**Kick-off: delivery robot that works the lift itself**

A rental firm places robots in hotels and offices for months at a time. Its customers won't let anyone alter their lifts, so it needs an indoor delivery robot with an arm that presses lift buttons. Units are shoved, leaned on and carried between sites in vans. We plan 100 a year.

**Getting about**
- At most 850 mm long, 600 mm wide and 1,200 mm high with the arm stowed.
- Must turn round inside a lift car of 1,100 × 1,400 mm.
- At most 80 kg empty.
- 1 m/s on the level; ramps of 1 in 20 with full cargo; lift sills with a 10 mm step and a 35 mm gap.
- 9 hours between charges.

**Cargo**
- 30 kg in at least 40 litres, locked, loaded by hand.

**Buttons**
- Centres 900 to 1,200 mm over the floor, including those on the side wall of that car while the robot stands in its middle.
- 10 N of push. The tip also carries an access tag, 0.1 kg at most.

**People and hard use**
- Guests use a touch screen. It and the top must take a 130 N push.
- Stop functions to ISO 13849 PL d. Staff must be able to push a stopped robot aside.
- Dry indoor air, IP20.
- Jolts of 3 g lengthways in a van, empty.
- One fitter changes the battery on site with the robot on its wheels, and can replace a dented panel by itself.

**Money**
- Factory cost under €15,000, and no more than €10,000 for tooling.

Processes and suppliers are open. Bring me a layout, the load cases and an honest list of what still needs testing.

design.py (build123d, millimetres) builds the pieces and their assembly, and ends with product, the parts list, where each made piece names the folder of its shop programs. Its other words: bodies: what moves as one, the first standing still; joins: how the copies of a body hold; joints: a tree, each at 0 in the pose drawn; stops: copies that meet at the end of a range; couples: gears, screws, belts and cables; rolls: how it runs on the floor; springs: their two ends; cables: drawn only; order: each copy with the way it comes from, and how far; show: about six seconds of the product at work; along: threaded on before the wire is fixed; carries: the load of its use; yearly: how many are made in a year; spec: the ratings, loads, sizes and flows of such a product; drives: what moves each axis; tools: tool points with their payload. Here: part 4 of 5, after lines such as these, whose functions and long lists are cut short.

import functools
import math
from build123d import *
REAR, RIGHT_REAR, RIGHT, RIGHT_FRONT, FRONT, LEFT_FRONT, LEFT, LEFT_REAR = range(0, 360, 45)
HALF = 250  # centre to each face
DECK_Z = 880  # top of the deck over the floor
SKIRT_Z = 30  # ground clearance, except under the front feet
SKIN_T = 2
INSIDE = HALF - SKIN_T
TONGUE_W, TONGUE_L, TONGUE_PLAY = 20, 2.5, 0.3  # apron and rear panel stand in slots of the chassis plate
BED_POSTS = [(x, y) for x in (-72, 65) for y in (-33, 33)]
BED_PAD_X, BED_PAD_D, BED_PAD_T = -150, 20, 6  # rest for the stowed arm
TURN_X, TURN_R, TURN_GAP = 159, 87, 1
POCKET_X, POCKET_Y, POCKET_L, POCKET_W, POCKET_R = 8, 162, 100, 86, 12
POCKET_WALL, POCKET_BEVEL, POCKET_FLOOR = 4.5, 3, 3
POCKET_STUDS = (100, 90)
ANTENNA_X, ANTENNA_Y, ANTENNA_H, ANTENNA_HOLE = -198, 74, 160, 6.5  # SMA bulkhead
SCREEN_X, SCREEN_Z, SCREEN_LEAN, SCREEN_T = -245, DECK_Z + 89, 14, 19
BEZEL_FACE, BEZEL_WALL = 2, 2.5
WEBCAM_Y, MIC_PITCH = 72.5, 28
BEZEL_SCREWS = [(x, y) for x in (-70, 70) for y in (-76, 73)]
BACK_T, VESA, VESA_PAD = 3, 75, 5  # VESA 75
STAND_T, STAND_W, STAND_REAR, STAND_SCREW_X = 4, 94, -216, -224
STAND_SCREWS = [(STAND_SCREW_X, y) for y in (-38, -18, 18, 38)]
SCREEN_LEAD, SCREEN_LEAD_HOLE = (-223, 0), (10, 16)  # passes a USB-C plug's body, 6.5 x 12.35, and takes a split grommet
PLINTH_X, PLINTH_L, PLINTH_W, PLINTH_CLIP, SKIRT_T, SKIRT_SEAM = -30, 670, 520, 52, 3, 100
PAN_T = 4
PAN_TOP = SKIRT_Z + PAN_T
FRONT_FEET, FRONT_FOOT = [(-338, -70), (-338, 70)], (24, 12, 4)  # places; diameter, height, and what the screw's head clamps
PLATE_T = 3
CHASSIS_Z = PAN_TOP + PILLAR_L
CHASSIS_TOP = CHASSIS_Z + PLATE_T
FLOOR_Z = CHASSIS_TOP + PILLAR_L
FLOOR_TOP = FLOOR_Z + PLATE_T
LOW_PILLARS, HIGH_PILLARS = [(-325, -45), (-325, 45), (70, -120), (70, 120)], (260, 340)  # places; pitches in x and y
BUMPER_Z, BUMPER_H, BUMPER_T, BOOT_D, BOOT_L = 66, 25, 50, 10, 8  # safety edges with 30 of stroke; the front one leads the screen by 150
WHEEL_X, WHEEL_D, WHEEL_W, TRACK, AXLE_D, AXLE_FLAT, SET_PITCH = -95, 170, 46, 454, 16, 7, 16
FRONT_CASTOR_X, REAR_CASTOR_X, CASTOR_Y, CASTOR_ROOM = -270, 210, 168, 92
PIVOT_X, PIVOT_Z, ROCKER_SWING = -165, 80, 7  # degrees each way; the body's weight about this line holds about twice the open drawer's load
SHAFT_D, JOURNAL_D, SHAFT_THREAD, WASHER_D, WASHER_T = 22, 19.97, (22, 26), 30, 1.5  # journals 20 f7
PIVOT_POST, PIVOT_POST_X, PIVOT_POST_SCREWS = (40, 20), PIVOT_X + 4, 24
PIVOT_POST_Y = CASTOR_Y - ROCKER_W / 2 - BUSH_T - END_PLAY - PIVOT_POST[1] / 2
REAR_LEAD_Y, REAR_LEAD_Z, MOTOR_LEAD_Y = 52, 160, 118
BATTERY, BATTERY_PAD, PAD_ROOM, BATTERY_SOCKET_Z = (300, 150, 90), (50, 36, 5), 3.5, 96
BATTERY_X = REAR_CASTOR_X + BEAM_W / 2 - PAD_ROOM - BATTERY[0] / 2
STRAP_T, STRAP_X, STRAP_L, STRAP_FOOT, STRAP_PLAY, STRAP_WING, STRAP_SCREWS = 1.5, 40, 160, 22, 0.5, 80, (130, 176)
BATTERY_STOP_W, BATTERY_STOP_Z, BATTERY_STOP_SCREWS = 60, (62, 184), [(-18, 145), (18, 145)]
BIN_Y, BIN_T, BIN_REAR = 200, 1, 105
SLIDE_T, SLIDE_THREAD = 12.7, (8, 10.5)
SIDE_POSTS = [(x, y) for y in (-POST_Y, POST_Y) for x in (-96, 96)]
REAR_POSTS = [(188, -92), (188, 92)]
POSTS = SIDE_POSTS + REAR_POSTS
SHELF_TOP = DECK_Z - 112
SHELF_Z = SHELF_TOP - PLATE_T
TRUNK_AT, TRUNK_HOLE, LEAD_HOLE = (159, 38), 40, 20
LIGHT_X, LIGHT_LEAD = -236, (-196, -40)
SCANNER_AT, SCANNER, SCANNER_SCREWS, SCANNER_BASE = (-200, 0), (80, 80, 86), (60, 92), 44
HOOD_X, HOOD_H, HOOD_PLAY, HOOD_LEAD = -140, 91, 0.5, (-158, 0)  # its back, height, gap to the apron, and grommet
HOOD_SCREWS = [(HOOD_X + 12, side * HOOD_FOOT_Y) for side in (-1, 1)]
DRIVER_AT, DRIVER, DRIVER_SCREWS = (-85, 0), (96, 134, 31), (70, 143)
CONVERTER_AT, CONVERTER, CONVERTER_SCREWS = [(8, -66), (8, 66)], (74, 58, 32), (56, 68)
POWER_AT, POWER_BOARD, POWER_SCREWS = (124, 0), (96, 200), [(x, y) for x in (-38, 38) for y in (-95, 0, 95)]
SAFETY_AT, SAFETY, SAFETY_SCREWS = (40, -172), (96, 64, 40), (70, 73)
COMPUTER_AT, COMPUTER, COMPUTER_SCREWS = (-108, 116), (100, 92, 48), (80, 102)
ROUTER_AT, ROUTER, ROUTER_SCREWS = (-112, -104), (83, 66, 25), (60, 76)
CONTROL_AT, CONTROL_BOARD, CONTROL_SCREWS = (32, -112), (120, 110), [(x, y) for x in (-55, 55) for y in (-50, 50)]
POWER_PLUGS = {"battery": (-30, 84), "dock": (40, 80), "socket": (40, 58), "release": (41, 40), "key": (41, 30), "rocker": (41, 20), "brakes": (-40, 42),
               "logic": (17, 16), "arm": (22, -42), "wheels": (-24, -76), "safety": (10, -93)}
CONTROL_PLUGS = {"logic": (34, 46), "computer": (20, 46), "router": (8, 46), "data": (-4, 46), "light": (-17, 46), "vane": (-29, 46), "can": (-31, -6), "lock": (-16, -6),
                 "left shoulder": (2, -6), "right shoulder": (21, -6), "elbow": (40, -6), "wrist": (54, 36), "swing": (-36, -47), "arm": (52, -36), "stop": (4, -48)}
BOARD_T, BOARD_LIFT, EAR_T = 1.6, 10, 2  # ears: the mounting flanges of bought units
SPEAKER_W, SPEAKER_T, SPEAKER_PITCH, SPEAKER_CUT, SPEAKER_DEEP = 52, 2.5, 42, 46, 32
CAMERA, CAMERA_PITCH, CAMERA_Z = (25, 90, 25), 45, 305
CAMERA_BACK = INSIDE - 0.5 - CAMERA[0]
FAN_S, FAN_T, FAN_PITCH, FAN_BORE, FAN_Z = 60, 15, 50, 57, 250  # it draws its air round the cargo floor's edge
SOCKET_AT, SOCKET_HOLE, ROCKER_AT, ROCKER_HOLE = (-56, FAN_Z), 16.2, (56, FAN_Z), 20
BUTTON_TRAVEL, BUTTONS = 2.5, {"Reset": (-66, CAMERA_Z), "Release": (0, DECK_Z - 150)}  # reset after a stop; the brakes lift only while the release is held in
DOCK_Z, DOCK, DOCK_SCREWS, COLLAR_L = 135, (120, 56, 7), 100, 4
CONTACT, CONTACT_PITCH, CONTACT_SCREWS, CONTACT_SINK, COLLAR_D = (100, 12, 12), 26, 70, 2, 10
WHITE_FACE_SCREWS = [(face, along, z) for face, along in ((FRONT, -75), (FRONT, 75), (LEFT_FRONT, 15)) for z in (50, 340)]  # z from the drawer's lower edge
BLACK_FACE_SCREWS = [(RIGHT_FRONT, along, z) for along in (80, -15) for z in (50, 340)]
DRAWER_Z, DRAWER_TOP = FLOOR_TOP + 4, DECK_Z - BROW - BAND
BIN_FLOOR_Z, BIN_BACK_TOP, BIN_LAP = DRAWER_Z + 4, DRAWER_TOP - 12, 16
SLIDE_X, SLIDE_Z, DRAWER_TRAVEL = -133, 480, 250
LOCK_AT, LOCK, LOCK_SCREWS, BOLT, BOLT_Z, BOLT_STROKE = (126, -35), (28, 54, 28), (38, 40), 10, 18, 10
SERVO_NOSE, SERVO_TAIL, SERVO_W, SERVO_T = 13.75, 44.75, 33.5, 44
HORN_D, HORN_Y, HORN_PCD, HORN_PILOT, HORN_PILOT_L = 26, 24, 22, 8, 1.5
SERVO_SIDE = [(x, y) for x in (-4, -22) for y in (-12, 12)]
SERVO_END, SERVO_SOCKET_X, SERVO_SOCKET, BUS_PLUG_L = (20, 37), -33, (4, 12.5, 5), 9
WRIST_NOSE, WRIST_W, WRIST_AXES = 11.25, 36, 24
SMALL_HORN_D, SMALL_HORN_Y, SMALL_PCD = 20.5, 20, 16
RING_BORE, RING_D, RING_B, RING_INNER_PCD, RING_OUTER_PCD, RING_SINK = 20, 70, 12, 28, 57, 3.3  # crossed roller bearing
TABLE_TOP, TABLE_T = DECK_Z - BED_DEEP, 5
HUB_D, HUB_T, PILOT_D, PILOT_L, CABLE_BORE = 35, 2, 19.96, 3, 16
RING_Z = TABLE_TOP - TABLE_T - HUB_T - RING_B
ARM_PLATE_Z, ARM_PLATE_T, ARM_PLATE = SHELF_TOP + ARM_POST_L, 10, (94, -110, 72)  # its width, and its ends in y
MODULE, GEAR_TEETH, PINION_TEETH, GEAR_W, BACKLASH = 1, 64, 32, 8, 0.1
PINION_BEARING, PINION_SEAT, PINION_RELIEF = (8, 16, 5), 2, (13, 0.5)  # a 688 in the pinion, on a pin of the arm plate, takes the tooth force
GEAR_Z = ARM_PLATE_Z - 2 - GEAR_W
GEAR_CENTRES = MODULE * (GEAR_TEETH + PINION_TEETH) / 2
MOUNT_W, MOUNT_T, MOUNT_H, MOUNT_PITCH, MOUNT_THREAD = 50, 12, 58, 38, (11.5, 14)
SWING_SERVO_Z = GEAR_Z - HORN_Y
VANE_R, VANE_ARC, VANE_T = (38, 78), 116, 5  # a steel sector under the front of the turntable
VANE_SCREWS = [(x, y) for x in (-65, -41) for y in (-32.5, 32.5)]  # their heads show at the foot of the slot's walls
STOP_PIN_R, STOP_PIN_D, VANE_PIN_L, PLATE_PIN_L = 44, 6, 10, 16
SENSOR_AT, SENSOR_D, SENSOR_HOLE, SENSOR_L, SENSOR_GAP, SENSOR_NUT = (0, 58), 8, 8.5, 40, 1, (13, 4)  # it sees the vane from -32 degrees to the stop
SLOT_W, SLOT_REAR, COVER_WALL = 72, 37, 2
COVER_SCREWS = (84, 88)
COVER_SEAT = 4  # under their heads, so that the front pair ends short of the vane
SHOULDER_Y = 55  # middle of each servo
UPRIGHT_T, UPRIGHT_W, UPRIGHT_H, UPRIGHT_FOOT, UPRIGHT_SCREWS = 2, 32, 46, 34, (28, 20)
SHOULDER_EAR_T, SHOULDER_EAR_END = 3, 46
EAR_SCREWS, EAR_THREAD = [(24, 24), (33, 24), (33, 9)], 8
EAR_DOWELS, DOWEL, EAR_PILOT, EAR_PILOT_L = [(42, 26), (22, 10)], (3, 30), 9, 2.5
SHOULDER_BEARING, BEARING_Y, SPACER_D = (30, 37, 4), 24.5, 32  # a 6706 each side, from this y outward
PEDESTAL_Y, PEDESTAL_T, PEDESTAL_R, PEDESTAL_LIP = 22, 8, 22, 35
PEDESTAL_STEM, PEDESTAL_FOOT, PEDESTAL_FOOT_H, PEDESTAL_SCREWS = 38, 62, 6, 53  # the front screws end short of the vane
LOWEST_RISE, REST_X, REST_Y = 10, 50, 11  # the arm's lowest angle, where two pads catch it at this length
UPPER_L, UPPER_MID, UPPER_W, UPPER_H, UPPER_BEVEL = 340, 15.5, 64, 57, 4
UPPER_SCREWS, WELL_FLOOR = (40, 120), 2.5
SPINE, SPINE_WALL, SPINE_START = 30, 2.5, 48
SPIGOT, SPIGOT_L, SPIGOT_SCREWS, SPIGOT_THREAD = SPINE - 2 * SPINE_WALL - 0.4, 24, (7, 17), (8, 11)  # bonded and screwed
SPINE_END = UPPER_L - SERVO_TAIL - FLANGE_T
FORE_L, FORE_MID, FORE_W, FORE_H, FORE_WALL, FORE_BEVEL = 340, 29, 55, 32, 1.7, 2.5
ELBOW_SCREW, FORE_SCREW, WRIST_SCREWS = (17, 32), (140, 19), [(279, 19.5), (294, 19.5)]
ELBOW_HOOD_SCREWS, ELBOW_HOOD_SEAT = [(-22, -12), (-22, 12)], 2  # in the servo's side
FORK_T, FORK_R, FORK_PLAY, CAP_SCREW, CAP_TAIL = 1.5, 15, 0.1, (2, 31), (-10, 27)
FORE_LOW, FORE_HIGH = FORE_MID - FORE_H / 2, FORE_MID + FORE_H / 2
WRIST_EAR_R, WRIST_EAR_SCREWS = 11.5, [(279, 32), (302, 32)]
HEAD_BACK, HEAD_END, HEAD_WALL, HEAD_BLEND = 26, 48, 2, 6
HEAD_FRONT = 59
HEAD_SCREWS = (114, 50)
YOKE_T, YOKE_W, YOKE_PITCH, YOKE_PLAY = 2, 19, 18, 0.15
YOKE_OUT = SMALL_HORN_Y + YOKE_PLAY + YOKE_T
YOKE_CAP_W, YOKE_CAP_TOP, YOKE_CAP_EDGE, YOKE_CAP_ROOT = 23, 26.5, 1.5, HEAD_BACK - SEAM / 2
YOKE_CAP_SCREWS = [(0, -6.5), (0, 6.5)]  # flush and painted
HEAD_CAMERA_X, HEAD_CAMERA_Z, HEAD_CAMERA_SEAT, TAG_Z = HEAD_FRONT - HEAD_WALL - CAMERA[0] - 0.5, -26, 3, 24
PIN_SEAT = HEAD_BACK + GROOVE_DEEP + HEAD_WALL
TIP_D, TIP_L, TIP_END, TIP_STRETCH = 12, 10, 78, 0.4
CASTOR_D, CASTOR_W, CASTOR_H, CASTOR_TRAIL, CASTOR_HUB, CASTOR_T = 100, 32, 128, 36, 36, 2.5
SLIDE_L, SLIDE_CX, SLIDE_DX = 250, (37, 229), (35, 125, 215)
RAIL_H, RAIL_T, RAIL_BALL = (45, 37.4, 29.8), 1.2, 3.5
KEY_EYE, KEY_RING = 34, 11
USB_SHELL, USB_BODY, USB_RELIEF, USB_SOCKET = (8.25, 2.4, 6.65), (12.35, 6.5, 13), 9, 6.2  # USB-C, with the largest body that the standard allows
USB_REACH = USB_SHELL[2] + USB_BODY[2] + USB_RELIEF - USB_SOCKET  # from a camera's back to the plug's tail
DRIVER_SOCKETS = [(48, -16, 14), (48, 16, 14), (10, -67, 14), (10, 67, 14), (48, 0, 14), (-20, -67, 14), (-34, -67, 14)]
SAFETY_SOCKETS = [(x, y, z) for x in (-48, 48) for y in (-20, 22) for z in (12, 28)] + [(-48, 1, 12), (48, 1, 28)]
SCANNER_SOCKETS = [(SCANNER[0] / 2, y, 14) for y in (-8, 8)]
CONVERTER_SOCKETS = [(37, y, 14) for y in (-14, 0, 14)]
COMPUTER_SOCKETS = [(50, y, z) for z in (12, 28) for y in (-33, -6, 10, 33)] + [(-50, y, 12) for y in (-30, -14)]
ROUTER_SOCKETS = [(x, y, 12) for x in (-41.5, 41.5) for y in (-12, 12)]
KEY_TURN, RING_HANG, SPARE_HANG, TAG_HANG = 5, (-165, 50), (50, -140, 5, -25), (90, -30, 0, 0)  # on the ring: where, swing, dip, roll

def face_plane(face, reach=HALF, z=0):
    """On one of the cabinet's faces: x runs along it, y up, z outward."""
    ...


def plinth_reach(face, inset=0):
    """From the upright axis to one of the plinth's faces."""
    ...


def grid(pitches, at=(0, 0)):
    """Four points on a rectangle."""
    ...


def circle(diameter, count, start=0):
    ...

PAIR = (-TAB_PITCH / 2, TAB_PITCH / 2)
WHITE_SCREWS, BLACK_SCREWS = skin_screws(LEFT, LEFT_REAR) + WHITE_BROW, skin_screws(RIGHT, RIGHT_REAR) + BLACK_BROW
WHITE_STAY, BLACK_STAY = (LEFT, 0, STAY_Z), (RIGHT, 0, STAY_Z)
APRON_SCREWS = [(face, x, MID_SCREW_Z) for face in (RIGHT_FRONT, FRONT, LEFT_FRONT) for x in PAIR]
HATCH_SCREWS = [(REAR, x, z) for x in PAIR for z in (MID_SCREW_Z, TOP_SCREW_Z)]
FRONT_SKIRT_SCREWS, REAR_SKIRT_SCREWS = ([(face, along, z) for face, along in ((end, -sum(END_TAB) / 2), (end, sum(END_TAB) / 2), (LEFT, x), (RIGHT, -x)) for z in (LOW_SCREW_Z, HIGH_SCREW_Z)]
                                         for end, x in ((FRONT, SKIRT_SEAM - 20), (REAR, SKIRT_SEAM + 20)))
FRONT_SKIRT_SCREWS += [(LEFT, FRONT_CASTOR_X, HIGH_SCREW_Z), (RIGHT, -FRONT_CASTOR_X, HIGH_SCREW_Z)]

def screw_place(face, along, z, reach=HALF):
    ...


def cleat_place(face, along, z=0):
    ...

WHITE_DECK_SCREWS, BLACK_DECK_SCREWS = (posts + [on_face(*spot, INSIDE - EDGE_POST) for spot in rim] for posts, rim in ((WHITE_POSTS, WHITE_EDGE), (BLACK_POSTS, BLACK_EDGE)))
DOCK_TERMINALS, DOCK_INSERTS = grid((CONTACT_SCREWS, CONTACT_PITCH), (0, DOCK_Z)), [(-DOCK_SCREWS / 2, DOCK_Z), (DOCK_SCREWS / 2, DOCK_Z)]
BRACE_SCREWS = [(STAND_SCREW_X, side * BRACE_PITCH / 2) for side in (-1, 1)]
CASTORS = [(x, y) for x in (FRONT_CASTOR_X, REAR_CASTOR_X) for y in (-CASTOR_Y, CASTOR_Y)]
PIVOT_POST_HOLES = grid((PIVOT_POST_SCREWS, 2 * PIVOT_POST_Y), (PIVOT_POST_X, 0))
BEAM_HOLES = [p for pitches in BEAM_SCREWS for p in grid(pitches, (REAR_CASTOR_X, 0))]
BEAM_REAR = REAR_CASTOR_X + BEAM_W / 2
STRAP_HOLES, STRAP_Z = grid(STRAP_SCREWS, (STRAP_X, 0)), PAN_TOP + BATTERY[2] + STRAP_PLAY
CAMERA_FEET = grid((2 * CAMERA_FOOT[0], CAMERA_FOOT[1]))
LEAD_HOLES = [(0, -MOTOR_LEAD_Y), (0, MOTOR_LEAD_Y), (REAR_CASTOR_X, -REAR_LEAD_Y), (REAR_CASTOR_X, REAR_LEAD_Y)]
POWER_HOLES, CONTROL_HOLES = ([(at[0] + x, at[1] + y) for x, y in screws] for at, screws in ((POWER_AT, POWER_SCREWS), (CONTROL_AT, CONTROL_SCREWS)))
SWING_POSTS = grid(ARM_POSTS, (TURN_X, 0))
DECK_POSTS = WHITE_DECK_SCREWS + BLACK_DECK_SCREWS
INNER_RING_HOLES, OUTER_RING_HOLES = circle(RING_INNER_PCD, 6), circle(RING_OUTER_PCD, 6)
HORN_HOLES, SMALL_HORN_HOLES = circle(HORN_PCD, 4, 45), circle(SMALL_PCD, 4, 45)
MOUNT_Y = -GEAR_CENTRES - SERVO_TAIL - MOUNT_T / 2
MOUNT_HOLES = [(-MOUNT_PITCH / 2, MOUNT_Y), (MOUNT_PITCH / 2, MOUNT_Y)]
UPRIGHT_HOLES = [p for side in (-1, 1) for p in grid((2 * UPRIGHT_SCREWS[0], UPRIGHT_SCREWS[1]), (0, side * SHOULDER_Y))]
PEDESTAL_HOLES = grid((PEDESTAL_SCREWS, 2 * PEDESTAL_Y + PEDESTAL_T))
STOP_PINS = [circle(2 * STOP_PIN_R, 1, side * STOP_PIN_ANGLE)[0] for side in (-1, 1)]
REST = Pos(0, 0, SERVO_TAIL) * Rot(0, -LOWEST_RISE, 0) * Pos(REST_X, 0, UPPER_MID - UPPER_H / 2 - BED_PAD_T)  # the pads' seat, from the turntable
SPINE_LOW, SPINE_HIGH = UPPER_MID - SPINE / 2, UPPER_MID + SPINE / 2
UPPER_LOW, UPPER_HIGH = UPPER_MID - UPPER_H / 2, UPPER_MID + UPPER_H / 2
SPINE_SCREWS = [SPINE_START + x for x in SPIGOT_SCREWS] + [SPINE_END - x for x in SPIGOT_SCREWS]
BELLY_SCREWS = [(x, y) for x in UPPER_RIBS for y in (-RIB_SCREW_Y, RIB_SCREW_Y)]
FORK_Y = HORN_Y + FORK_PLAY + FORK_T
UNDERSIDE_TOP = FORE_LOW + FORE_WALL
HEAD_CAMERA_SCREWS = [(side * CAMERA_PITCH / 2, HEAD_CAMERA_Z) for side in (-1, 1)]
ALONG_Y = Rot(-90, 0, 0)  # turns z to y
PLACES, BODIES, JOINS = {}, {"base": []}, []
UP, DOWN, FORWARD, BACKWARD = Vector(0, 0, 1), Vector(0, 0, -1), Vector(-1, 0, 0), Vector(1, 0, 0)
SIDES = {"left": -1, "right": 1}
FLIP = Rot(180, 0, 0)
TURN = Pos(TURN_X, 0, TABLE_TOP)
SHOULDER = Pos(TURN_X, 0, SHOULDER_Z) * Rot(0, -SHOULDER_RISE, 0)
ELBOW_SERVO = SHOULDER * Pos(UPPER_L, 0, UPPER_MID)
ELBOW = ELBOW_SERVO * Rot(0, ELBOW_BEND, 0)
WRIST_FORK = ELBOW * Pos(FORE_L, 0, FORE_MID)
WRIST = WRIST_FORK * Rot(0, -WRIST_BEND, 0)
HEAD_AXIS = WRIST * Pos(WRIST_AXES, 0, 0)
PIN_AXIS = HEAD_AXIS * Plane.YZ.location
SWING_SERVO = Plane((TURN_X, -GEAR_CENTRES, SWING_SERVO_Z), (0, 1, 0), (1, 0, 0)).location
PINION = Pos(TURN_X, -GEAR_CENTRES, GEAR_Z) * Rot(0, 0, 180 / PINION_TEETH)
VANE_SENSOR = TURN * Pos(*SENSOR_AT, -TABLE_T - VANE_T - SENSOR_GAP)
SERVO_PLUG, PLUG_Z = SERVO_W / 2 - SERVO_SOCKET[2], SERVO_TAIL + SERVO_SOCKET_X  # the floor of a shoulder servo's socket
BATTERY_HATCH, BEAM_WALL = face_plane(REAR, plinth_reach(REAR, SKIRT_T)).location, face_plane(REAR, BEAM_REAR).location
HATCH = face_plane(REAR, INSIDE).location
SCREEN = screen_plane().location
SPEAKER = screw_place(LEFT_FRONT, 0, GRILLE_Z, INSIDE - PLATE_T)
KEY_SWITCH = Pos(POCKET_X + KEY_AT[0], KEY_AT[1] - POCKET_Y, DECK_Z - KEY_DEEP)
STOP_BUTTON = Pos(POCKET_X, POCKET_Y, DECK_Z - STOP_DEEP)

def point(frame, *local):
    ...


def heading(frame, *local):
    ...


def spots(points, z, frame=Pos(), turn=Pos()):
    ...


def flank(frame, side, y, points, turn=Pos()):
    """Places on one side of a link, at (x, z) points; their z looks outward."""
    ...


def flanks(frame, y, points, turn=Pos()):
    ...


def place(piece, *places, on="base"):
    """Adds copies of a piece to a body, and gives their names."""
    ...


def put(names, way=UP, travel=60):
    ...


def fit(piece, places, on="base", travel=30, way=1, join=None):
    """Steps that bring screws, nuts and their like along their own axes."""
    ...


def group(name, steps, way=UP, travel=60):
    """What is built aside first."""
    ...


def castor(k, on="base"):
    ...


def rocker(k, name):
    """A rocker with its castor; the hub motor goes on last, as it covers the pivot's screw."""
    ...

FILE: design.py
def running_gear():
    axle = put(place("Pivot shaft", Pos(PIVOT_X, 0, PIVOT_Z) * ALONG_Y))
    for side in SIDES.values():
        axle += put(place("Pivot post", Pos(PIVOT_POST_X, side * PIVOT_POST_Y, PAN_TOP)), (0, side, 0), 80)
        axle += fit("Set screw M6x12", [Pos(PIVOT_X + JOURNAL_D / 2 + 12, side * PIVOT_POST_Y, PIVOT_Z) * Rot(0, 90, 0)])
    for k, name in enumerate(SIDES, 1):
        axle += rocker(k, name)
    steps = put(place("Base pan", Pos(0, 0, SKIRT_Z))) + put(place("Pillar", *spots(LOW_PILLARS, PAN_TOP)))
    steps += fit("Front foot", spots(FRONT_FEET, SKIRT_Z), way=-1) + fit("Button screw M4x8", spots(FRONT_FEET, SKIRT_Z - FRONT_FOOT[2], turn=FLIP))
    steps += put(place("Battery strap", Pos(0, 0, STRAP_Z))) + fit("Button screw M4x6", spots(STRAP_HOLES, PAN_TOP + STRAP_T))
    return steps + group("axle", axle, travel=200) + fit("Button screw M6x16", spots(LOW_PILLARS + PIVOT_POST_HOLES, SKIRT_Z, turn=FLIP), travel=20)


def castor_beam():
    beam = place("Castor beam", Pos(REAR_CASTOR_X, 0, CASTOR_H))
    steps = put(beam) + fit("Clinch nut M6", spots(BEAM_HOLES, CHASSIS_Z - PLATE_T, turn=FLIP) + spots(BATTERY_STOP_SCREWS, -PLATE_T, BEAM_WALL, FLIP), join=(*beam, "press"))
    steps += fit("Small grommet", spots([(side * REAR_LEAD_Y, REAR_LEAD_Z) for side in SIDES.values()], 0, BEAM_WALL), join=(*beam, "snap"))
    return group("beam", steps + castor(3) + castor(4) + fit("Lock nut M12", spots(CASTORS[2:], CASTOR_H + PLATE_T)), DOWN)


def chassis():
    steps = put(place("Chassis plate", Pos(0, 0, CHASSIS_Z)))
    steps += fit("Foot cleat", [cleat_place(face, x, CHASSIS_TOP) for face in (RIGHT_REAR, LEFT_REAR) for x in PAIR], join=("Chassis plate-1", "weld"))
    posts = place("Post", *spots(REAR_POSTS, CHASSIS_TOP)) + place("Slide post", *[Pos(x, y, CHASSIS_TOP) * Rot(0, 0, 180 if y > 0 else 0) for x, y in SIDE_POSTS])
    steps += put(posts + place("Pillar", *spots(grid(HIGH_PILLARS), CHASSIS_TOP)))
    steps += fit("Button screw M5x16", spots(POSTS, CHASSIS_Z, turn=FLIP))
    steps += fit("Button screw M6x16", spots(grid(HIGH_PILLARS), CHASSIS_Z, turn=FLIP))
    steps += fit("Small grommet", spots(LEAD_HOLES, CHASSIS_TOP), join=("Chassis plate-1", "snap"))
    steps += castor_beam() + fit("Button screw M6x12", spots(BEAM_HOLES, CHASSIS_TOP))
    return group("chassis", steps, travel=210) + fit("Button screw M6x16", spots(LOW_PILLARS + PIVOT_POST_HOLES, CHASSIS_TOP))


def unit(piece, at, screws, z):
    """A boxed unit on its ears."""
    return put(place(piece, Pos(*at, z))) + fit("Button screw M3x5", spots(grid(screws, at), z + EAR_T))


def circuit(piece, at, holes, z):
    """A circuit board on its standoffs."""
    steps = fit("Board standoff", spots(holes, z)) + put(place(piece, Pos(*at, z + BOARD_LIFT)))
    return steps + fit("Button screw M3x6", spots(holes, z + BOARD_LIFT + BOARD_T))


def lower_bay():
    hood = put(place("Scanner hood", Pos(0, 0, CHASSIS_TOP))) + fit("Hood grommet", spots([HOOD_LEAD], CHASSIS_TOP + HOOD_H), join=("Scanner hood-1", "snap"))
    steps = unit("Scanner", SCANNER_AT, SCANNER_SCREWS, CHASSIS_TOP) + group("hood", hood, travel=100) + fit("Button screw M3x5", spots(HOOD_SCREWS, CHASSIS_TOP + SKIN_T))
    steps += unit("Wheel driver", DRIVER_AT, DRIVER_SCREWS, CHASSIS_TOP)
    for at in CONVERTER_AT:
        steps += unit("Converter", at, CONVERTER_SCREWS, CHASSIS_TOP)
    return steps + unit("Safety controller", SAFETY_AT, SAFETY_SCREWS, CHASSIS_TOP) + circuit("Power board", POWER_AT, POWER_HOLES, CHASSIS_TOP)


def cargo_floor():
    steps = put(place("Cargo floor", Pos(0, 0, FLOOR_Z)))
    for face in (FRONT, REAR):
        back = Rot(0, 0, face) * Pos(CAMERA_BACK, 0)
        steps += put(place("Camera bracket", back * Pos(0, 0, FLOOR_Z)), DOWN)
        steps += put(place("Depth camera", back * Pos(0, 0, CAMERA_Z)), heading(back, 1, 0, 0), 40)
        steps += fit("Button screw M3x6", [back * Pos(-PLATE_T, y, CAMERA_Z) * Rot(0, -90, 0) for y in (-CAMERA_PITCH / 2, CAMERA_PITCH / 2)])
        steps += put(usb_plug(back * Pos(0, 0, CAMERA_Z)), heading(back, -1, 0, 0), 20)
    steps += fit("Button screw M3x6", spots(CAMERA_FEET, FLOOR_TOP))
    steps += put(place("Lock body", Pos(*LOCK_AT, FLOOR_TOP)) + place("Lock bolt", Pos(*LOCK_AT, FLOOR_TOP), on="lock bolt"))
    steps += fit("Button screw M3x5", spots(grid(LOCK_SCREWS, LOCK_AT), FLOOR_TOP + EAR_T))
    steps += fit("Large grommet", spots([TRUNK_AT], FLOOR_TOP), join=("Cargo floor-1", "snap"))
    return group("cargo floor", steps, travel=500) + fit("Button screw M6x16", spots(grid(HIGH_PILLARS), FLOOR_TOP))


def slide_frame(side):
    return Plane((SLIDE_X, side * (BIN_Y + SLIDE_T), SLIDE_Z), FORWARD, (0, -side, 0)).location


def slides():
    steps = []
    for name, side in SIDES.items():
        frame, holes = slide_frame(side), [(-x, 0) for x in SLIDE_CX]
        steps += put(place("Cabinet rail", frame) + place("Middle rail", frame, on=f"{name} middle rail"), (0, -side, 0))
        steps += fit("Button screw M4x6", spots(holes, RAIL_T, frame))
    return steps


def bus_plug(frame, case, on="base"):
    return fit("Bus plug", [frame], on, 12, join=(f"{case}-{len(PLACES[case])}", "press"))


def usb_plug(back, on="base"):
    """Adds a plug to the camera that was placed last."""
    names = place("USB plug", back * Pos(USB_SOCKET, 0) * Rot(0, -90, 0), on=on)
    JOINS.append([*names, f"Depth camera-{len(PLACES['Depth camera'])}", "press"])
    return names


def bearing(name, frame, inner_on, outer_on, seat, way):
    """A ball bearing, pressed into its seat."""
    rings = place(f"{name} inner", frame, on=inner_on) + place(f"{name} outer", frame, on=outer_on)
    JOINS.append([rings[1], *seat, "press"])
    return put(rings, way, 20)


def swing_unit():
    axis = Pos(TURN_X, 0)
    steps = put(place("Arm plate", axis * Pos(0, 0, ARM_PLATE_Z)))
    steps += fit("Pinion pin", [axis * Pos(0, -GEAR_CENTRES, ARM_PLATE_Z)], way=-1, join=("Arm plate-1", "press"))
    steps += fit("Stop pin", spots(STOP_PINS, ARM_PLATE_Z, axis), join=("Arm plate-1", "press"))
    sensor = put(place("Vane sensor", VANE_SENSOR)) + fit("Sensor nut", spots([SENSOR_AT], ARM_PLATE_Z + ARM_PLATE_T, axis))
    steps += group("vane sensor", sensor) + fit("Sensor nut", spots([SENSOR_AT], ARM_PLATE_Z, axis, FLIP), travel=40)
    steps += put(place("Swing bearing outer", axis * Pos(0, 0, RING_Z)) + place("Swing bearing inner", axis * Pos(0, 0, RING_Z), on="turntable"))
    steps += fit("Cap screw M3x16", spots(OUTER_RING_HOLES, RING_Z + RING_B - RING_SINK, axis))
    steps += put(place("Swing gear", axis * Pos(0, 0, GEAR_Z), on="turntable"), DOWN)
    steps += fit("Cap screw M3x22", spots(INNER_RING_HOLES, GEAR_Z, axis, FLIP), "turntable")
    servo = put(place("Servo case", SWING_SERVO) + place("Servo output", PINION * Pos(0, 0, -HORN_Y) * Rot(90, 0, 0), on="swing pinion"))
    servo += bus_plug(SWING_SERVO * Pos(SERVO_SOCKET_X, 0, -SERVO_PLUG) * FLIP, "Servo case")
    pinion = place("Swing pinion", PINION, on="swing pinion")
    servo += group("pinion", put(pinion) + bearing("Pinion bearing", PINION * Pos(0, 0, PINION_SEAT), "base", "swing pinion", pinion, UP))
    servo += fit("Button screw M2.5x12", spots(HORN_HOLES, GEAR_W, PINION), "swing pinion")
    servo += put(place("Servo mount", axis * Pos(0, MOUNT_Y, ARM_PLATE_Z)), (0, -1, 0))
    servo += fit("Cap screw M2.5x16", flank(axis, -1, MOUNT_T / 2 - MOUNT_Y, grid(SERVO_END, (0, SWING_SERVO_Z))))
    steps += group("swing servo", servo, DOWN, 80)
    steps += fit("Button screw M4x20", spots(MOUNT_HOLES, ARM_PLATE_Z + ARM_PLATE_T, axis))
    return group("swing unit", steps, travel=130) + fit("Button screw M6x20", spots(SWING_POSTS, ARM_PLATE_Z + ARM_PLATE_T))


def top_bay():
    shelf = put(place("Shelf", Pos(0, 0, SHELF_Z)))
    shelf += fit("Light strip", [Pos(LIGHT_X, 0, SHELF_Z)], way=-1, join=("Shelf-1", "glue"))
    shelf += fit("Speaker", [SPEAKER], way=-1)
    shelf += fit("Button screw M2.5x5", spots(grid((SPEAKER_PITCH, SPEAKER_PITCH)), -SPEAKER_T, SPEAKER, FLIP))
    shelf += fit("Large grommet", spots([TRUNK_AT], SHELF_TOP), join=("Shelf-1", "snap"))
    shelf += fit("Small grommet", spots([LIGHT_LEAD], SHELF_TOP), join=("Shelf-1", "snap"))
    shelf += fit("Arm standoff", spots(SWING_POSTS, SHELF_TOP)) + fit("Lock nut M6", spots(SWING_POSTS, SHELF_Z, turn=FLIP))
    steps = group("shelf", shelf) + fit("Button screw M5x16", spots(POSTS, SHELF_TOP))
    steps += unit("Computer", COMPUTER_AT, COMPUTER_SCREWS, SHELF_TOP) + unit("Router", ROUTER_AT, ROUTER_SCREWS, SHELF_TOP)
    steps += circuit("Control board", CONTROL_AT, CONTROL_HOLES, SHELF_TOP)
    return steps + swing_unit() + fit("Bed standoff", spots(BED_POSTS, SHELF_TOP)) + fit("Deck standoff", spots(DECK_POSTS, SHELF_TOP))


def panel_screws(screws):
    return fit("Button screw M3x6", [screw_place(*screw) for screw in screws])


def stand(names, way, travel):
    """A panel comes in over the plinth's screw heads, and drops into its slots."""
    return [{"put": names, "path": [UP * (TONGUE_L + 4.5), Vector(way) * travel]}]


def rear_panel():
    fan = grid((FAN_PITCH, FAN_PITCH), (0, FAN_Z))
    steps = put(place("Rear panel", HATCH))
    steps += fit("Fan", spots([(0, FAN_Z)], -FAN_T, HATCH), way=-1) + fit("Button screw M4x25", spots(fan, SKIN_T, HATCH)) + fit("Lock nut M4", spots(fan, -FAN_T, HATCH, FLIP))
    steps += fit("Charge socket", spots([SOCKET_AT], 0, HATCH), way=-1) + fit("Socket nut", spots([SOCKET_AT], SKIN_T, HATCH))
    steps += fit("Rocker switch", spots([ROCKER_AT], SKIN_T, HATCH), join=("Rear panel-1", "snap"))
    for name, at in BUTTONS.items():
        seat = HATCH * Pos(*at, SKIN_T)
        steps += put(place(f"{name} body", seat) + place(f"{name} button", seat, on=f"{name.lower()} button"), BACKWARD) + fit(f"{name} nut", [seat], travel=40, way=-1)
    return [{"group": "rear panel", "steps": steps}, *stand(["@rear panel"], BACKWARD, 60)] + panel_screws(HATCH_SCREWS)


def skins():
    floor, steps = Pos(0, 0, CHASSIS_TOP), []
    for colour, way, screws, stay in (("White", (0, -1, 0), WHITE_SCREWS, WHITE_STAY), ("Black", (0, 1, 0), BLACK_SCREWS, BLACK_STAY)):
        steps += put(place(f"{colour} skin", floor), way, 360) + panel_screws(screws) + fit(f"{colour} screw M3x6", [screw_place(*stay)])
    return steps + stand(place("Apron", floor), FORWARD, 150) + panel_screws(APRON_SCREWS) + rear_panel()


def dock():
    block = put(place("Dock block", BATTERY_HATCH * Pos(0, DOCK_Z, SKIRT_T)))
    block += fit("Insert M3", spots(DOCK_INSERTS, SKIRT_T, BATTERY_HATCH, FLIP), join=("Dock block-1", "press"))
    block += fit("Dock contact", spots([(0, DOCK_Z + side * CONTACT_PITCH / 2) for side in SIDES.values()], SKIRT_T + DOCK[2] - CONTACT_SINK, BATTERY_HATCH))
    block += fit("Contact sleeve", spots(DOCK_TERMINALS, SKIRT_T - COLLAR_L, BATTERY_HATCH), way=-1) + fit("Button screw M4x16", spots(DOCK_TERMINALS, SKIRT_T - COLLAR_L, BATTERY_HATCH, FLIP))
    return group("dock", block, BACKWARD) + fit("Button screw M3x8", spots(DOCK_INSERTS, 0, BATTERY_HATCH, FLIP))


def battery_and_skirts():
    """With the rear skirt and the stop off, the pack slides out while the robot stands on its wheels."""
    steps = put(place("Battery", Pos(BATTERY_X, 0, PAN_TOP)), BACKWARD, 380)
    stop = put(place("Battery stop", BEAM_WALL)) + fit("Battery pad", [BEAM_WALL * Pos(0, BATTERY_STOP_Z[0] + BATTERY_PAD[1] / 2 + 6)], way=-1, join=("Battery stop-1", "glue"))
    steps += [{"group": "battery stop", "steps": stop}, {"put": ["@battery stop"], "path": [BACKWARD * 30, DOWN * 22, BACKWARD * 60]}]
    steps += fit("Button screw M6x12", spots(BATTERY_STOP_SCREWS, PAN_T, BEAM_WALL))
    for piece, way, screws, edge in (("Front skirt", FORWARD, FRONT_SKIRT_SCREWS, Pos()), ("Rear skirt", BACKWARD, REAR_SKIRT_SCREWS, Pos(2 * PLINTH_X, 0) * Rot(0, 0, 180))):
        panel, bumper = place(piece, Pos()), place("Safety edge", edge * Pos(0, 0, BUMPER_Z))
        JOINS.append([*bumper, *panel, "glue"])
        steps += group(piece.lower(), put(panel) + put(bumper, way) + (dock() if way == BACKWARD else []), way, 450)
        steps += fit("Button screw M4x8", [screw_place(*screw, plinth_reach(screw[0])) for screw in screws])
    return steps


def deck_with_pocket(colour, kind, side):
    studs = grid(POCKET_STUDS, (POCKET_X, side * POCKET_Y))
    steps = put(place(f"{colour} deck", Pos(0, 0, DECK_Z - SKIN_T)))
    steps += fit(f"{colour} stud", spots(studs, DECK_Z, turn=FLIP), way=-1, join=(f"{colour} deck-1", "press"))
    steps += put(place(f"{kind} pocket", Pos(POCKET_X, side * POCKET_Y, DECK_Z)), DOWN)
    return steps + fit("Nut M3", spots(studs, DECK_Z - SKIN_T - POCKET_FLOOR, turn=FLIP))


def decks():
    steps = put(place("Arm bed", Pos(0, 0, TABLE_TOP - SKIN_T))) + fit("White screw M3x6", spots(BED_POSTS, TABLE_TOP))
    steps += fit("Bed pad", [Pos(BED_PAD_X, 0, TABLE_TOP) * FLIP], way=-1, join=("Arm bed-1", "glue"))
    antennas = [(ANTENNA_X, side * ANTENNA_Y) for side in SIDES.values()]
    white = deck_with_pocket("White", "Key", -1)
    white += put(place("Key barrel", KEY_SWITCH) + place("Key", KEY_SWITCH * Rot(0, 0, KEY_TURN), on="key"))
    white += put(place("Key switch nut", KEY_SWITCH * Pos(0, 0, -POCKET_FLOOR)), DOWN) + put(place("Key contacts", KEY_SWITCH), DOWN)
    white += fit("Screen grommet", spots([SCREEN_LEAD], DECK_Z), join=("White deck-1", "snap"))
    white += put(place("Screen stand", Pos(0, 0, DECK_Z))) + put(place("Screen brace", Pos(0, 0, SHELF_TOP)), DOWN)
    white += fit("Button screw M4x10", spots(STAND_SCREWS, DECK_Z - SKIN_T - STAND_T, turn=FLIP))
    white += fit("Antenna", spots(antennas, DECK_Z)) + fit("Antenna nut", spots(antennas, DECK_Z - SKIN_T, turn=FLIP))
    black = deck_with_pocket("Black", "Stop", 1)
    black += put(place("Stop body", STOP_BUTTON) + place("Stop head", STOP_BUTTON, on="stop head"))
    black += put(place("Stop nut", STOP_BUTTON * Pos(0, 0, -POCKET_FLOOR)), DOWN) + put(place("Stop contacts", STOP_BUTTON), DOWN)
    steps += group("white deck", white, travel=130) + fit("Button screw M4x8", spots(BRACE_SCREWS, SHELF_Z, turn=FLIP)) + group("black deck", black, travel=100)
    return steps + fit("White screw M3x6", spots(WHITE_DECK_SCREWS, DECK_Z)) + fit("Black screw M3x6", spots(BLACK_DECK_SCREWS, DECK_Z))


def shoulder_servo(name, side):
    """A servo on its uprights, with the spacer, its bearing and the ear on its horn."""
    foot, inward, outward = TURN * Pos(0, side * SHOULDER_Y), (0, -side, 0), (0, side, 0)
    steps = put(place("Servo case", foot * Pos(0, 0, SERVO_TAIL) * Rot(0, -90, 0), on="turntable") + place("Servo output", SHOULDER * Pos(0, side * SHOULDER_Y), on="upper arm"))
    for upright in (foot, foot * Rot(0, 0, 180)):
        steps += put(place("Shoulder upright", upright, on="turntable"), heading(upright, 1, 0, 0))
        steps += fit("Button screw M2.5x6", [upright * Pos(SERVO_W / 2 + UPRIGHT_T, y, SERVO_TAIL + x) * Rot(0, 90, 0) for x, y in SERVO_SIDE], "turntable")
    steps += bus_plug(foot * Pos(SERVO_PLUG, 0, PLUG_Z) * Rot(0, 90, 0), "Servo case", "turntable")
    pedestal = place("Shoulder pedestal", TURN * Plane((0, side * PEDESTAL_Y, 0), (-side, 0, 0), outward).location, on="turntable")
    journal = put(pedestal) + bearing("Shoulder bearing", *flank(SHOULDER, side, BEARING_Y, [(0, 0)]), "upper arm", "turntable", pedestal, inward)
    journal += fit("Horn spacer", flank(SHOULDER, side, SHOULDER_Y - HORN_Y, [(0, 0)], FLIP), "upper arm", join=(f"Shoulder bearing inner-{len(PLACES['Shoulder pedestal'])}", "press"))
    steps += group(f"{name} journal", journal, inward)
    steps += put(place("Shoulder ear", SHOULDER * Plane.XZ.offset(-side * (SPIGOT + SHOULDER_EAR_T) / 2 - SHOULDER_EAR_T / 2).location, on="upper arm"), inward)
    steps += fit("Cap screw M2.5x22", flank(SHOULDER, side, SPIGOT / 2, HORN_HOLES, FLIP), "upper arm")
    return group(f"{name} shoulder servo", steps, outward) + fit("Button screw M3x10", flank(SHOULDER, side, SPIGOT / 2 + SHOULDER_EAR_T, EAR_SCREWS), "upper arm", 12)


def turntable():
    """The shoulder is stacked on its pilots and dowels first. On the turntable the pedestals are tightened, then the uprights' feet, and last the screws in their slots, so that the servos find their own places."""
    vane = put(place("Swing vane", TURN * Pos(0, 0, -TABLE_T - VANE_T), on="turntable"))
    vane += fit("Vane pin", [TURN * Pos(-STOP_PIN_R, 0, -TABLE_T) * FLIP], "turntable", join=("Swing vane-1", "press"))
    table = put(place("Turntable", TURN * Pos(0, 0, -TABLE_T), on="turntable")) + group("vane", vane, DOWN) + fit("Button screw M3x10", spots(VANE_SCREWS, 0, TURN), "turntable")
    steps = put(place("Swing hub", TURN * Pos(0, 0, -TABLE_T - HUB_T), on="turntable")) + group("table", table)
    steps += fit("Button screw M3x12", spots(INNER_RING_HOLES, 0, TURN), "turntable")
    shoulder = put(place("Shoulder bracket", SHOULDER, on="upper arm")) + fit("Dowel", flank(SHOULDER, 1, -DOWEL[1] / 2, EAR_DOWELS), "upper arm", 40, join=("Shoulder bracket-1", "press"))
    for name, side in SIDES.items():
        shoulder += shoulder_servo(name, side)
    steps += group("shoulder", shoulder, travel=100)
    steps += fit("Button screw M3x10", spots(PEDESTAL_HOLES, PEDESTAL_FOOT_H, TURN), "turntable") + fit("Button screw M3x6", spots(UPRIGHT_HOLES, UPRIGHT_T, TURN), "turntable")
    cover = put(place("Turntable cover", TURN, on="turntable")) + fit("Bed pad", spots([(0, -REST_Y), (0, REST_Y)], 0, TURN * REST, FLIP), "turntable", way=-1, join=("Turntable cover-1", "glue"))
    steps += [{"group": "turntable cover", "steps": cover}, {"put": ["@turntable cover"], "path": [UP * 48, UP * 12 + BACKWARD * 7, BACKWARD * 150]}]
    return steps + fit("Cap screw M3x8", spots(grid(COVER_SCREWS), COVER_SEAT, TURN), "turntable")


def upper_arm():
    along, end = heading(SHOULDER, 1, 0, 0), SHOULDER * Pos(SPINE_END, 0, UPPER_MID)
    servo = put(place("Servo case", ELBOW_SERVO, on="upper arm") + place("Servo output", ELBOW, on="forearm"))
    servo += bus_plug(ELBOW_SERVO * Pos(SERVO_SOCKET_X, 0, SERVO_PLUG), "Servo case", "upper arm")
    servo += put(place("Elbow mount", end, on="upper arm"), -along)
    servo += fit("Cap screw M2.5x8", [end * Pos(0, y, z) * Rot(0, -90, 0) for y, z in grid(SERVO_END[::-1])], "upper arm")
    servo += fit("Elbow hood", [ELBOW_SERVO], "upper arm") + fit("Button screw M2.5x6", spots(ELBOW_HOOD_SCREWS, SERVO_W / 2 + ELBOW_HOOD_SEAT, ELBOW_SERVO), "upper arm")
    steps = put(place("Upper spine", SHOULDER * Pos(0, 0, UPPER_MID), on="upper arm"), along) + group("elbow servo", servo, along)
    JOINS.extend([spigot, "Upper spine-1", "glue"] for spigot in ("Shoulder bracket-1", "Elbow mount-1"))
    return steps + fit("Button screw M3x8", spots([(x, 0) for x in SPINE_SCREWS], SPINE_HIGH, SHOULDER), "upper arm")


def forearm():
    along, back = heading(ELBOW, 1, 0, 0), heading(ELBOW, 0, 0, 1)
    steps = put(place("Forearm spine", ELBOW, on="forearm")) + put(place("Elbow cap", ELBOW, on="forearm"), -along)
    steps += fit("Tapping screw 2.2x6.5", flanks(ELBOW, FORK_Y, [CAP_SCREW]), "forearm")
    steps = group("forearm", steps, back) + fit("Button screw M2.5x6", flanks(ELBOW, FORK_Y, HORN_HOLES), "forearm")
    wrist = put(place("Wrist case", WRIST, on="wrist") + place("Wrist output", WRIST_FORK * ALONG_Y, on="forearm") + place("Wrist output", HEAD_AXIS, on="head"))
    wrist += bus_plug(WRIST * Pos(4 - WRIST_NOSE, 0, 6) * Rot(0, -90, 0), "Wrist case", "wrist")
    for side in SIDES.values():
        ear = WRIST_FORK * Plane.XZ.offset(-side * (HORN_Y + SMALL_HORN_Y) / 2 - (HORN_Y - SMALL_HORN_Y) / 2).location
        wrist += put(place("Wrist ear", ear, on="forearm"), (0, side, 0))
    wrist += fit("Pan screw M2x8", flanks(WRIST_FORK, HORN_Y, SMALL_HORN_HOLES), "forearm")
    steps += group("wrist", wrist, along, 80) + fit("Sunk screw M2x5", flanks(ELBOW, FORK_Y, WRIST_EAR_SCREWS), "forearm")
    steps += put(place("Forearm cover", ELBOW, on="forearm"), back) + fit("Sunk screw M2.5x8", flanks(ELBOW, FORE_W / 2, WRIST_SCREWS), "forearm")
    steps += fit("White screw M2x6", flanks(ELBOW, FORE_W / 2, [ELBOW_SCREW]), "forearm")
    underside = put(place("Forearm underside", ELBOW, on="forearm")) + fit("Cable post", [ELBOW * Pos(FORE_SCREW[0], 0, UNDERSIDE_TOP)], "forearm")
    underside += fit("Tapping screw 2.2x9.5", [ELBOW * Pos(FORE_SCREW[0], 0, FORE_LOW) * FLIP], "forearm")
    return steps + group("underside", underside, -back, 30) + fit("Tapping screw 2.2x9.5", flanks(ELBOW, FORE_W / 2, [FORE_SCREW]), "forearm")

def head():
    ahead, yoke, face = heading(HEAD_AXIS, 1, 0, 0), [(0, -YOKE_PITCH / 2), (0, YOKE_PITCH / 2)], HEAD_FRONT - HEAD_WALL
    back = put(place("Head back", HEAD_AXIS, on="head")) + fit("Insert M3", spots(yoke, HEAD_BACK, PIN_AXIS, FLIP), "head", join=("Head back-1", "press"))
    back += put(place("Head yoke", HEAD_AXIS, on="head"), -ahead) + fit("Button screw M3x6", spots(yoke, HEAD_BACK - YOKE_T, PIN_AXIS, FLIP), "head")
    back += put(place("Depth camera", HEAD_AXIS * Pos(HEAD_CAMERA_X, 0, HEAD_CAMERA_Z), on="head"), ahead)
    back += fit("Button screw M3x6", spots(HEAD_CAMERA_SCREWS, HEAD_CAMERA_X - HEAD_CAMERA_SEAT, PIN_AXIS, FLIP), "head")
    steps = put(place("Head shell", HEAD_AXIS, on="head"))
    steps += fit("Access tag", spots([(0, TAG_Z)], face, PIN_AXIS, FLIP), "head", 40, join=("Head shell-1", "glue"))
    steps += put(place("Press pin", PIN_AXIS, on="press pin"), -ahead) + put(place("Press spring", PIN_AXIS * Pos(0, 0, PIN_SEAT), on="head"), -ahead)
    steps += group("head back", back, -ahead) + fit("Tapping screw 2.2x9.5", spots(grid(HEAD_SCREWS), HEAD_BACK, PIN_AXIS, FLIP), "head")
    steps += fit("Press tip", [PIN_AXIS * Pos(0, 0, TIP_END - TIP_L)], "press pin", join=("Press pin-1", "press"))
    steps = group("head", steps, ahead) + fit("Pan screw M2x6", spots(SMALL_HORN_HOLES, YOKE_OUT, HEAD_AXIS) + spots(SMALL_HORN_HOLES, -YOKE_OUT, HEAD_AXIS, FLIP), "head", 10)
    below = heading(HEAD_AXIS, 0, 0, -1)
    steps += [{"put": usb_plug(HEAD_AXIS * Pos(HEAD_CAMERA_X, 0, HEAD_CAMERA_Z), "head"), "path": [-ahead * 7, below * 2.5, -ahead * 7, below * 20]}]
    for piece, leg in (("Yoke cap", HEAD_AXIS), ("Camera cap", HEAD_AXIS * FLIP)):
        steps += fit(piece, [leg], "head", 20) + fit("White screw M2x6", spots(YOKE_CAP_SCREWS, YOKE_CAP_TOP, leg), "head", 10)
    return steps


def arm_covers():
    back, steps = heading(SHOULDER, 0, 0, 1), []
    for piece, x, seat in (("Short cover", UPPER_SCREWS[0], SPIGOT / 2 + SHOULDER_EAR_T), ("Long cover", UPPER_SCREWS[1], SPINE / 2)):
        steps += put(place(piece, SHOULDER, on="upper arm"), back, 90) + fit("Button screw M2.5x5", flanks(SHOULDER, seat + WELL_FLOOR, [(x, UPPER_MID)]), "upper arm")
    return steps + put(place("Belly lid", SHOULDER, on="upper arm"), -back, 16) + fit("Tapping screw 2.9x9.5", spots(BELLY_SCREWS, UPPER_LOW + 2.6, SHOULDER, FLIP), "upper arm", 12)


def screen():
    out, pad = heading(SCREEN, 0, 0, 1), -SCREEN_T - VESA_PAD
    steps = put(place("Screen bezel", SCREEN)) + fit("Display", [SCREEN * Pos(0, 0, -BEZEL_FACE)], travel=60, way=-1, join=("Screen bezel-1", "glue"))
    steps += fit("Webcam", spots([(0, WEBCAM_Y)], -BEZEL_FACE, SCREEN), way=-1, join=("Screen bezel-1", "glue"))
    steps += put(place("Screen back", SCREEN), -out) + fit("Insert M4", spots(grid((VESA, VESA)), pad, SCREEN, FLIP), join=("Screen back-1", "press"))
    steps += fit("Tapping screw 2.9x9.5", spots(BEZEL_SCREWS, -SCREEN_T, SCREEN, FLIP))
    return group("screen", steps, out) + fit("Button screw M4x10", spots(grid((VESA, VESA)), pad - STAND_T, SCREEN, FLIP), travel=60)


def drawer():
    foot, holes = Pos(0, 0, DRAWER_Z), [(-x, 0) for x in SLIDE_DX]
    steps = put(place("Bin wall", foot, on="drawer"))
    steps += put(place("Bin floor", Pos(0, 0, BIN_FLOOR_Z), on="drawer"), DOWN, 400) + put(place("Strike", Pos(0, 0, FLOOR_TOP + BOLT_Z), on="drawer"), BACKWARD)
    for side in SIDES.values():
        steps += fit("Clinch nut M4", spots(holes, SLIDE_T + BIN_T, slide_frame(side)), "drawer", join=("Bin wall-1", "press"))
        steps += put(place("Drawer rail", slide_frame(side), on="drawer"), (0, side, 0))
        steps += fit("Button screw M4x6", spots(holes, SLIDE_T - RAIL_T, slide_frame(side), FLIP), "drawer")
    faces = WHITE_FACE_SCREWS + BLACK_FACE_SCREWS
    steps += fit("Clinch nut M4", [foot * screw_place(*screw, INSIDE - BIN_T) * FLIP for screw in faces], "drawer", join=("Bin wall-1", "press"))
    steps += put(place("White fascia", foot, on="drawer"), FORWARD, 160) + put(place("Black fascia", foot, on="drawer"), FORWARD, 160)
    steps += fit("Button screw M4x6", [foot * screw_place(*screw) for screw in faces], "drawer")
    steps += fit("Drawer pull", [face_plane(FRONT, z=DRAWER_TOP).location], "drawer", join=("White fascia-1", "glue"))
    JOINS.extend([["Bin floor-1", "Bin wall-1", "weld"], ["Strike-1", "Bin floor-1", "weld"]])
    built, pushed_in = group("drawer", steps, FORWARD, 400)
    return [built, {**pushed_in, "aside": {"Lock bolt-1": [0, -BOLT_STROKE, 0]}}]


def key_bunch():
    ring, steps = KEY_SWITCH * Pos(0, 0, KEY_EYE) * Rot(0, 0, RING_HANG[0]) * Rot(0, RING_HANG[1], 0) * Pos(KEY_RING, 0), []
    for piece, (along, swing, dip, roll) in (("Spare key", SPARE_HANG), ("Key tag", TAG_HANG)):
        eye = Pos(point(ring * Rot(0, 0, along), KEY_RING, 0, 0)) * Rot(0, 0, swing) * Rot(0, dip, 0) * Rot(roll, 0, 0)
        steps += put(place(piece, eye, on="key"), heading(eye, 1, 0, 0.1), 30)
    JOINS.extend([name, "Key ring-1", "linked"] for name in ("Key-1", "Spare key-1", "Key tag-1"))
    return steps + [{"put": place("Key ring", ring, on="key"), "in_place": "threaded"}]


ORDER = [step for stage in (running_gear, chassis, lower_bay, cargo_floor, slides, top_bay, skins, battery_and_skirts, decks, turntable, upper_arm, forearm, head, arm_covers, screen, drawer, key_bunch) for step in stage()]



def cable(d, colour, *runs):
    """A cable along straight runs, each (body, frame, points); its corners are rounded."""
    route = [(body, point(frame, *p)) for body, frame, points in runs for p in points]
    legs = [b - a for (_, a), (_, b) in zip(route, route[1:])]
    ways = [leg.normalized() for leg in legs]
    slopes = [0, *[math.tan(math.radians(a.get_angle(b)) / 2) for a, b in zip(ways, ways[1:])], 0]
    through = [[*route[0], ways[0]]]
    for k in range(1, len(legs)):
        body, at = route[k]
        back = slopes[k] * min(5 * d, *[0.98 * legs[i].length / (slopes[i] + slopes[i + 1]) for i in (k - 1, k)])
        through += [[body, at - ways[k - 1] * back, ways[k - 1]], [body, at + ways[k] * back, ways[k]]]
    return {"d": d, "finish": f"{colour} rubber", "through": through + [[*route[-1], ways[-1]]]}


def fixed(*points):
    return "base", Pos(), points


def socket(at, z, sockets, k, out):
    """The floor of a unit's socket, and a point in front of it."""
    x, y, high = sockets[k]
    way = Vector(math.copysign(1, x), 0) if abs(x) > abs(y) else Vector(0, math.copysign(1, y))
    return [tuple(Vector(at[0] + x, at[1] + y, z + high) + way * reach) for reach in (-5, out)]


def plug(at, z, place, level):
    """A connector on a board, and a point over it."""
    return [(at[0] + place[0], at[1] + place[1], high) for high in (z + BOARD_LIFT + BOARD_T, level)]


def power(name, level):
    return plug(POWER_AT, CHASSIS_TOP, POWER_PLUGS[name], level)


def control(name, level):
    return plug(CONTROL_AT, SHELF_TOP, CONTROL_PLUGS[name], level)[::-1]


def driver(k, out):
    return socket(DRIVER_AT, CHASSIS_TOP, DRIVER_SOCKETS, k, out)


def safety(k, out):
    return socket(SAFETY_AT, CHASSIS_TOP, SAFETY_SOCKETS, k, out)[::-1]


def scanner(k, out):
    return socket(SCANNER_AT, CHASSIS_TOP, SCANNER_SOCKETS, k, out)


def converter(which, k, out):
    return socket(CONVERTER_AT[which], CHASSIS_TOP, CONVERTER_SOCKETS, k, out)


def computer(k, out):
    return socket(COMPUTER_AT, SHELF_TOP, COMPUTER_SOCKETS, k, out)[::-1]


def router(k, out):
    return socket(ROUTER_AT, SHELF_TOP, ROUTER_SOCKETS, k, out)


def trunk(k, low, high):
    """One of ten places in the loom that rises behind the drawer."""
    x, y = circle(0.53 * TRUNK_HOLE, 10)[k]
    return [(TRUNK_AT[0] + x, TRUNK_AT[1] + y, z) for z in (low, high)]


def scanner_lead(k, level):
    """From one of the scanner's sockets up through the hood's grommet."""
    floor, out = scanner(k, 11)
    return [floor, out, *[(HOOD_LEAD[0] + 3, 0.4 * floor[1], z) for z in (CHASSIS_TOP + HOOD_H - 16, level)]]


def motor_lead(name, k):
    side = SIDES[name]
    y, inside = side * MOTOR_LEAD_Y, driver(k, 24)
    return cable(6, "black", (f"{name} rocker", Pos(WHEEL_X, 0, WHEEL_D / 2), [(0, side * CASTOR_Y, 0), (0, y, 0)]),
                 fixed((WHEEL_X - 8, y, 136), (2, y, 160), (2, y, 230), (inside[0][0], side * 126, 244), (inside[0][0], side * 104, inside[0][2]), inside[0]))


def through_beam(side, across, up, level):
    """From the room behind the battery, through the beam's grommet and the chassis plate's."""
    y = side * REAR_LEAD_Y + across
    return [(BEAM_REAR + 26, y, REAR_LEAD_Z + up), (REAR_CASTOR_X + up, y, REAR_LEAD_Z + up), (REAR_CASTOR_X + up, y, level)]


def dock_lead(side):
    """With slack to lay the rear skirt aside."""
    x, y, z = plinth_reach(REAR, COLLAR_L + 1), CONTACT_SCREWS / 2, DOCK_Z + side * CONTACT_PITCH / 2
    (px, py, pz), (_, _, level) = power("dock", 242 + 3 * side)
    return cable(2.8, "red" if side > 0 else "black", fixed((x, y + 3.8, z), (x - 3, y + 36 + 4 * side, z), (x - 8, 84 + 4 * side, 60), (x - 14, 68 + 3 * side, 60),
                                                            *through_beam(1, 4, 2 * side, level), (px, py - 2 * side, level), (px, py - 2 * side, pz)))


def antenna_lead(side, k, *way):
    return cable(2, "black", fixed(*router(k, 14), *way, (ANTENNA_X, side * ANTENNA_Y, DECK_Z - 44), (ANTENNA_X, side * ANTENNA_Y, DECK_Z - 12)))


def shoulder_lead(name, level):
    """From its own outlet to the front of the bore, and flat on the turntable under the bracket's sweep."""
    side = SIDES[name]
    y, behind, low = side * 3.5, 54, 7
    return cable(3, "white", fixed(*control(f"{name} shoulder", level)[::-1], (90, 14 * side - 8, level), (112, 14 * side, 790), (TURN_X - 20, y, 790), (TURN_X - 3, y, 790)),
                 ("turntable", TURN, [(-3, y, low), (-2, side * 19, low), (behind, side * 13, low), (behind, side * SHOULDER_Y, PLUG_Z), (SERVO_PLUG + BUS_PLUG_L, side * SHOULDER_Y, PLUG_Z)]))


def up_the_arm(y):
    """From the rear of the bore, behind the bracket's nose, and across the shoulder axis."""
    return ("turntable", TURN, [(3, y, 4), (14, y, 19), (14, y, 34)]), ("upper arm", SHOULDER, [(8, y, UNDER_SPINE), (236, y, UNDER_SPINE)])


def slack(z):
    """Waves in the forearm, which pay out 45 mm as elbow and wrist bend."""
    return [(66 + 38 * k, 17 * (-1) ** k, z) for k in range(6)]


UNDER_SPINE, OVER_SERVO, IN_CAP = -5.5, UPPER_H / 2 - COVER_WALL - 0.9, -YOKE_OUT - 1.75
BUMPER_MID, BATTERY_REAR = BUMPER_Z + BUMPER_H / 2, BATTERY_X + BATTERY[0] / 2
RESET_AT, RELEASE_AT = BUTTONS.values()
KEY_PLUG, STOP_PLUG = point(KEY_SWITCH, 0, 13, -37), point(STOP_BUTTON, 5, -13, -39)
CABLES = [
    cable(6, "red", fixed((BATTERY_REAR - 8, REAR_LEAD_Y, BATTERY_SOCKET_Z), (BEAM_REAR + 26, REAR_LEAD_Y, BATTERY_SOCKET_Z), *through_beam(1, -2, 0, 276), *power("battery", 276)[::-1])),
    cable(5, "red", fixed(*power("wheels", 256), (76, -40, 256), (20, -16, 256), *driver(0, 40)[::-1])),
    cable(4, "red", fixed(*power("arm", 246), (62, -80, 246), *converter(0, 0, 17)[::-1])),
    cable(4, "red", fixed(*power("logic", 246), (62, 52, 246), *converter(1, 0, 17)[::-1])),
    cable(2.5, "red", fixed(*power("brakes", 240), (56, 0, 240), *driver(4, 70)[::-1])),
    cable(4.5, "yellow", fixed(*converter(0, 2, 18), (63, -52, 280), *trunk(7, 280, 800), (80, 22, 802), (78, -60, 814), *control("arm", 814))),
    cable(4, "yellow", fixed(*converter(1, 1, 14), (59, 66, 288), *trunk(4, 288, 794), (92, 24, 794), (88, -52, 806), *control("logic", 806))),
    cable(2.5, "black", fixed(*converter(1, 2, 26), (71, 80, 252), (176, 68, 256), (190, 10, FAN_Z - 29), (INSIDE - FAN_T, 10, FAN_Z - 29))),
    motor_lead("left", 2),
    motor_lead("right", 3),
    cable(3, "grey", fixed(*driver(1, 20), (-17, 16, 296), *trunk(6, 296, 790), (96, 6, 790), (98, -134, 804), (20, -134, 814), *control("can", 814))),
    cable(4, "blue", fixed(*scanner_lead(1, 304), (-100, 38, 304), *trunk(5, 304, 806), (100, 38, 806), (60, 60, 838), (-38, 83, 838), *computer(4, 20))),
    cable(3.5, "black", fixed((USB_REACH - CAMERA_BACK, 0, CAMERA_Z), (-184, 0, CAMERA_Z), (-100, 48, 314), *trunk(3, 314, 812), (100, 47, 812), (50, 76, 846), (0, 110, 846), (-38, 110, 846), *computer(5, 20))),
    cable(3.5, "black", fixed((CAMERA_BACK - USB_REACH, 0, CAMERA_Z), (186, 0, CAMERA_Z), *trunk(0, CAMERA_Z + 6, 788), (196, 40, 788), (158, 126, 780), *computer(2, 40)[1:])),
    cable(3.5, "black", fixed(*power("key", 260), *trunk(9, 320, 786), (210, 0, 786), (214, -40, 786), (176, -140, 830), (KEY_PLUG.X, -132, KEY_PLUG.Z), tuple(KEY_PLUG))),
    cable(3.5, "yellow", fixed(*safety(7, 22)[::-1], (110, -150, 290), *trunk(8, 326, 812), (182, 40, 812), (176, 90, 812), (120, 120, 805), (STOP_PLUG.X, 120, STOP_PLUG.Z), tuple(STOP_PLUG))),
    cable(3.5, "black", fixed(*power("rocker", FAN_Z), (204, 26, FAN_Z), (219, ROCKER_AT[0], FAN_Z), (HALF - 22, ROCKER_AT[0], FAN_Z))),
    cable(2.5, "black", fixed(*power("release", 262), (*TRUNK_AT, 290), (*TRUNK_AT, RELEASE_AT[1] - 60), (178, 12, RELEASE_AT[1] - 40), (196, *RELEASE_AT), (HALF - 33, *RELEASE_AT))),
    cable(4, "red", fixed(*power("socket", 268), (186, -30, 268), (216, SOCKET_AT[0], FAN_Z), (INSIDE - 11, SOCKET_AT[0], FAN_Z))),
    dock_lead(-1),
    dock_lead(1),
    cable(5, "grey", fixed(*power("safety", 244), (112, -130, 244), *safety(6, 24))),
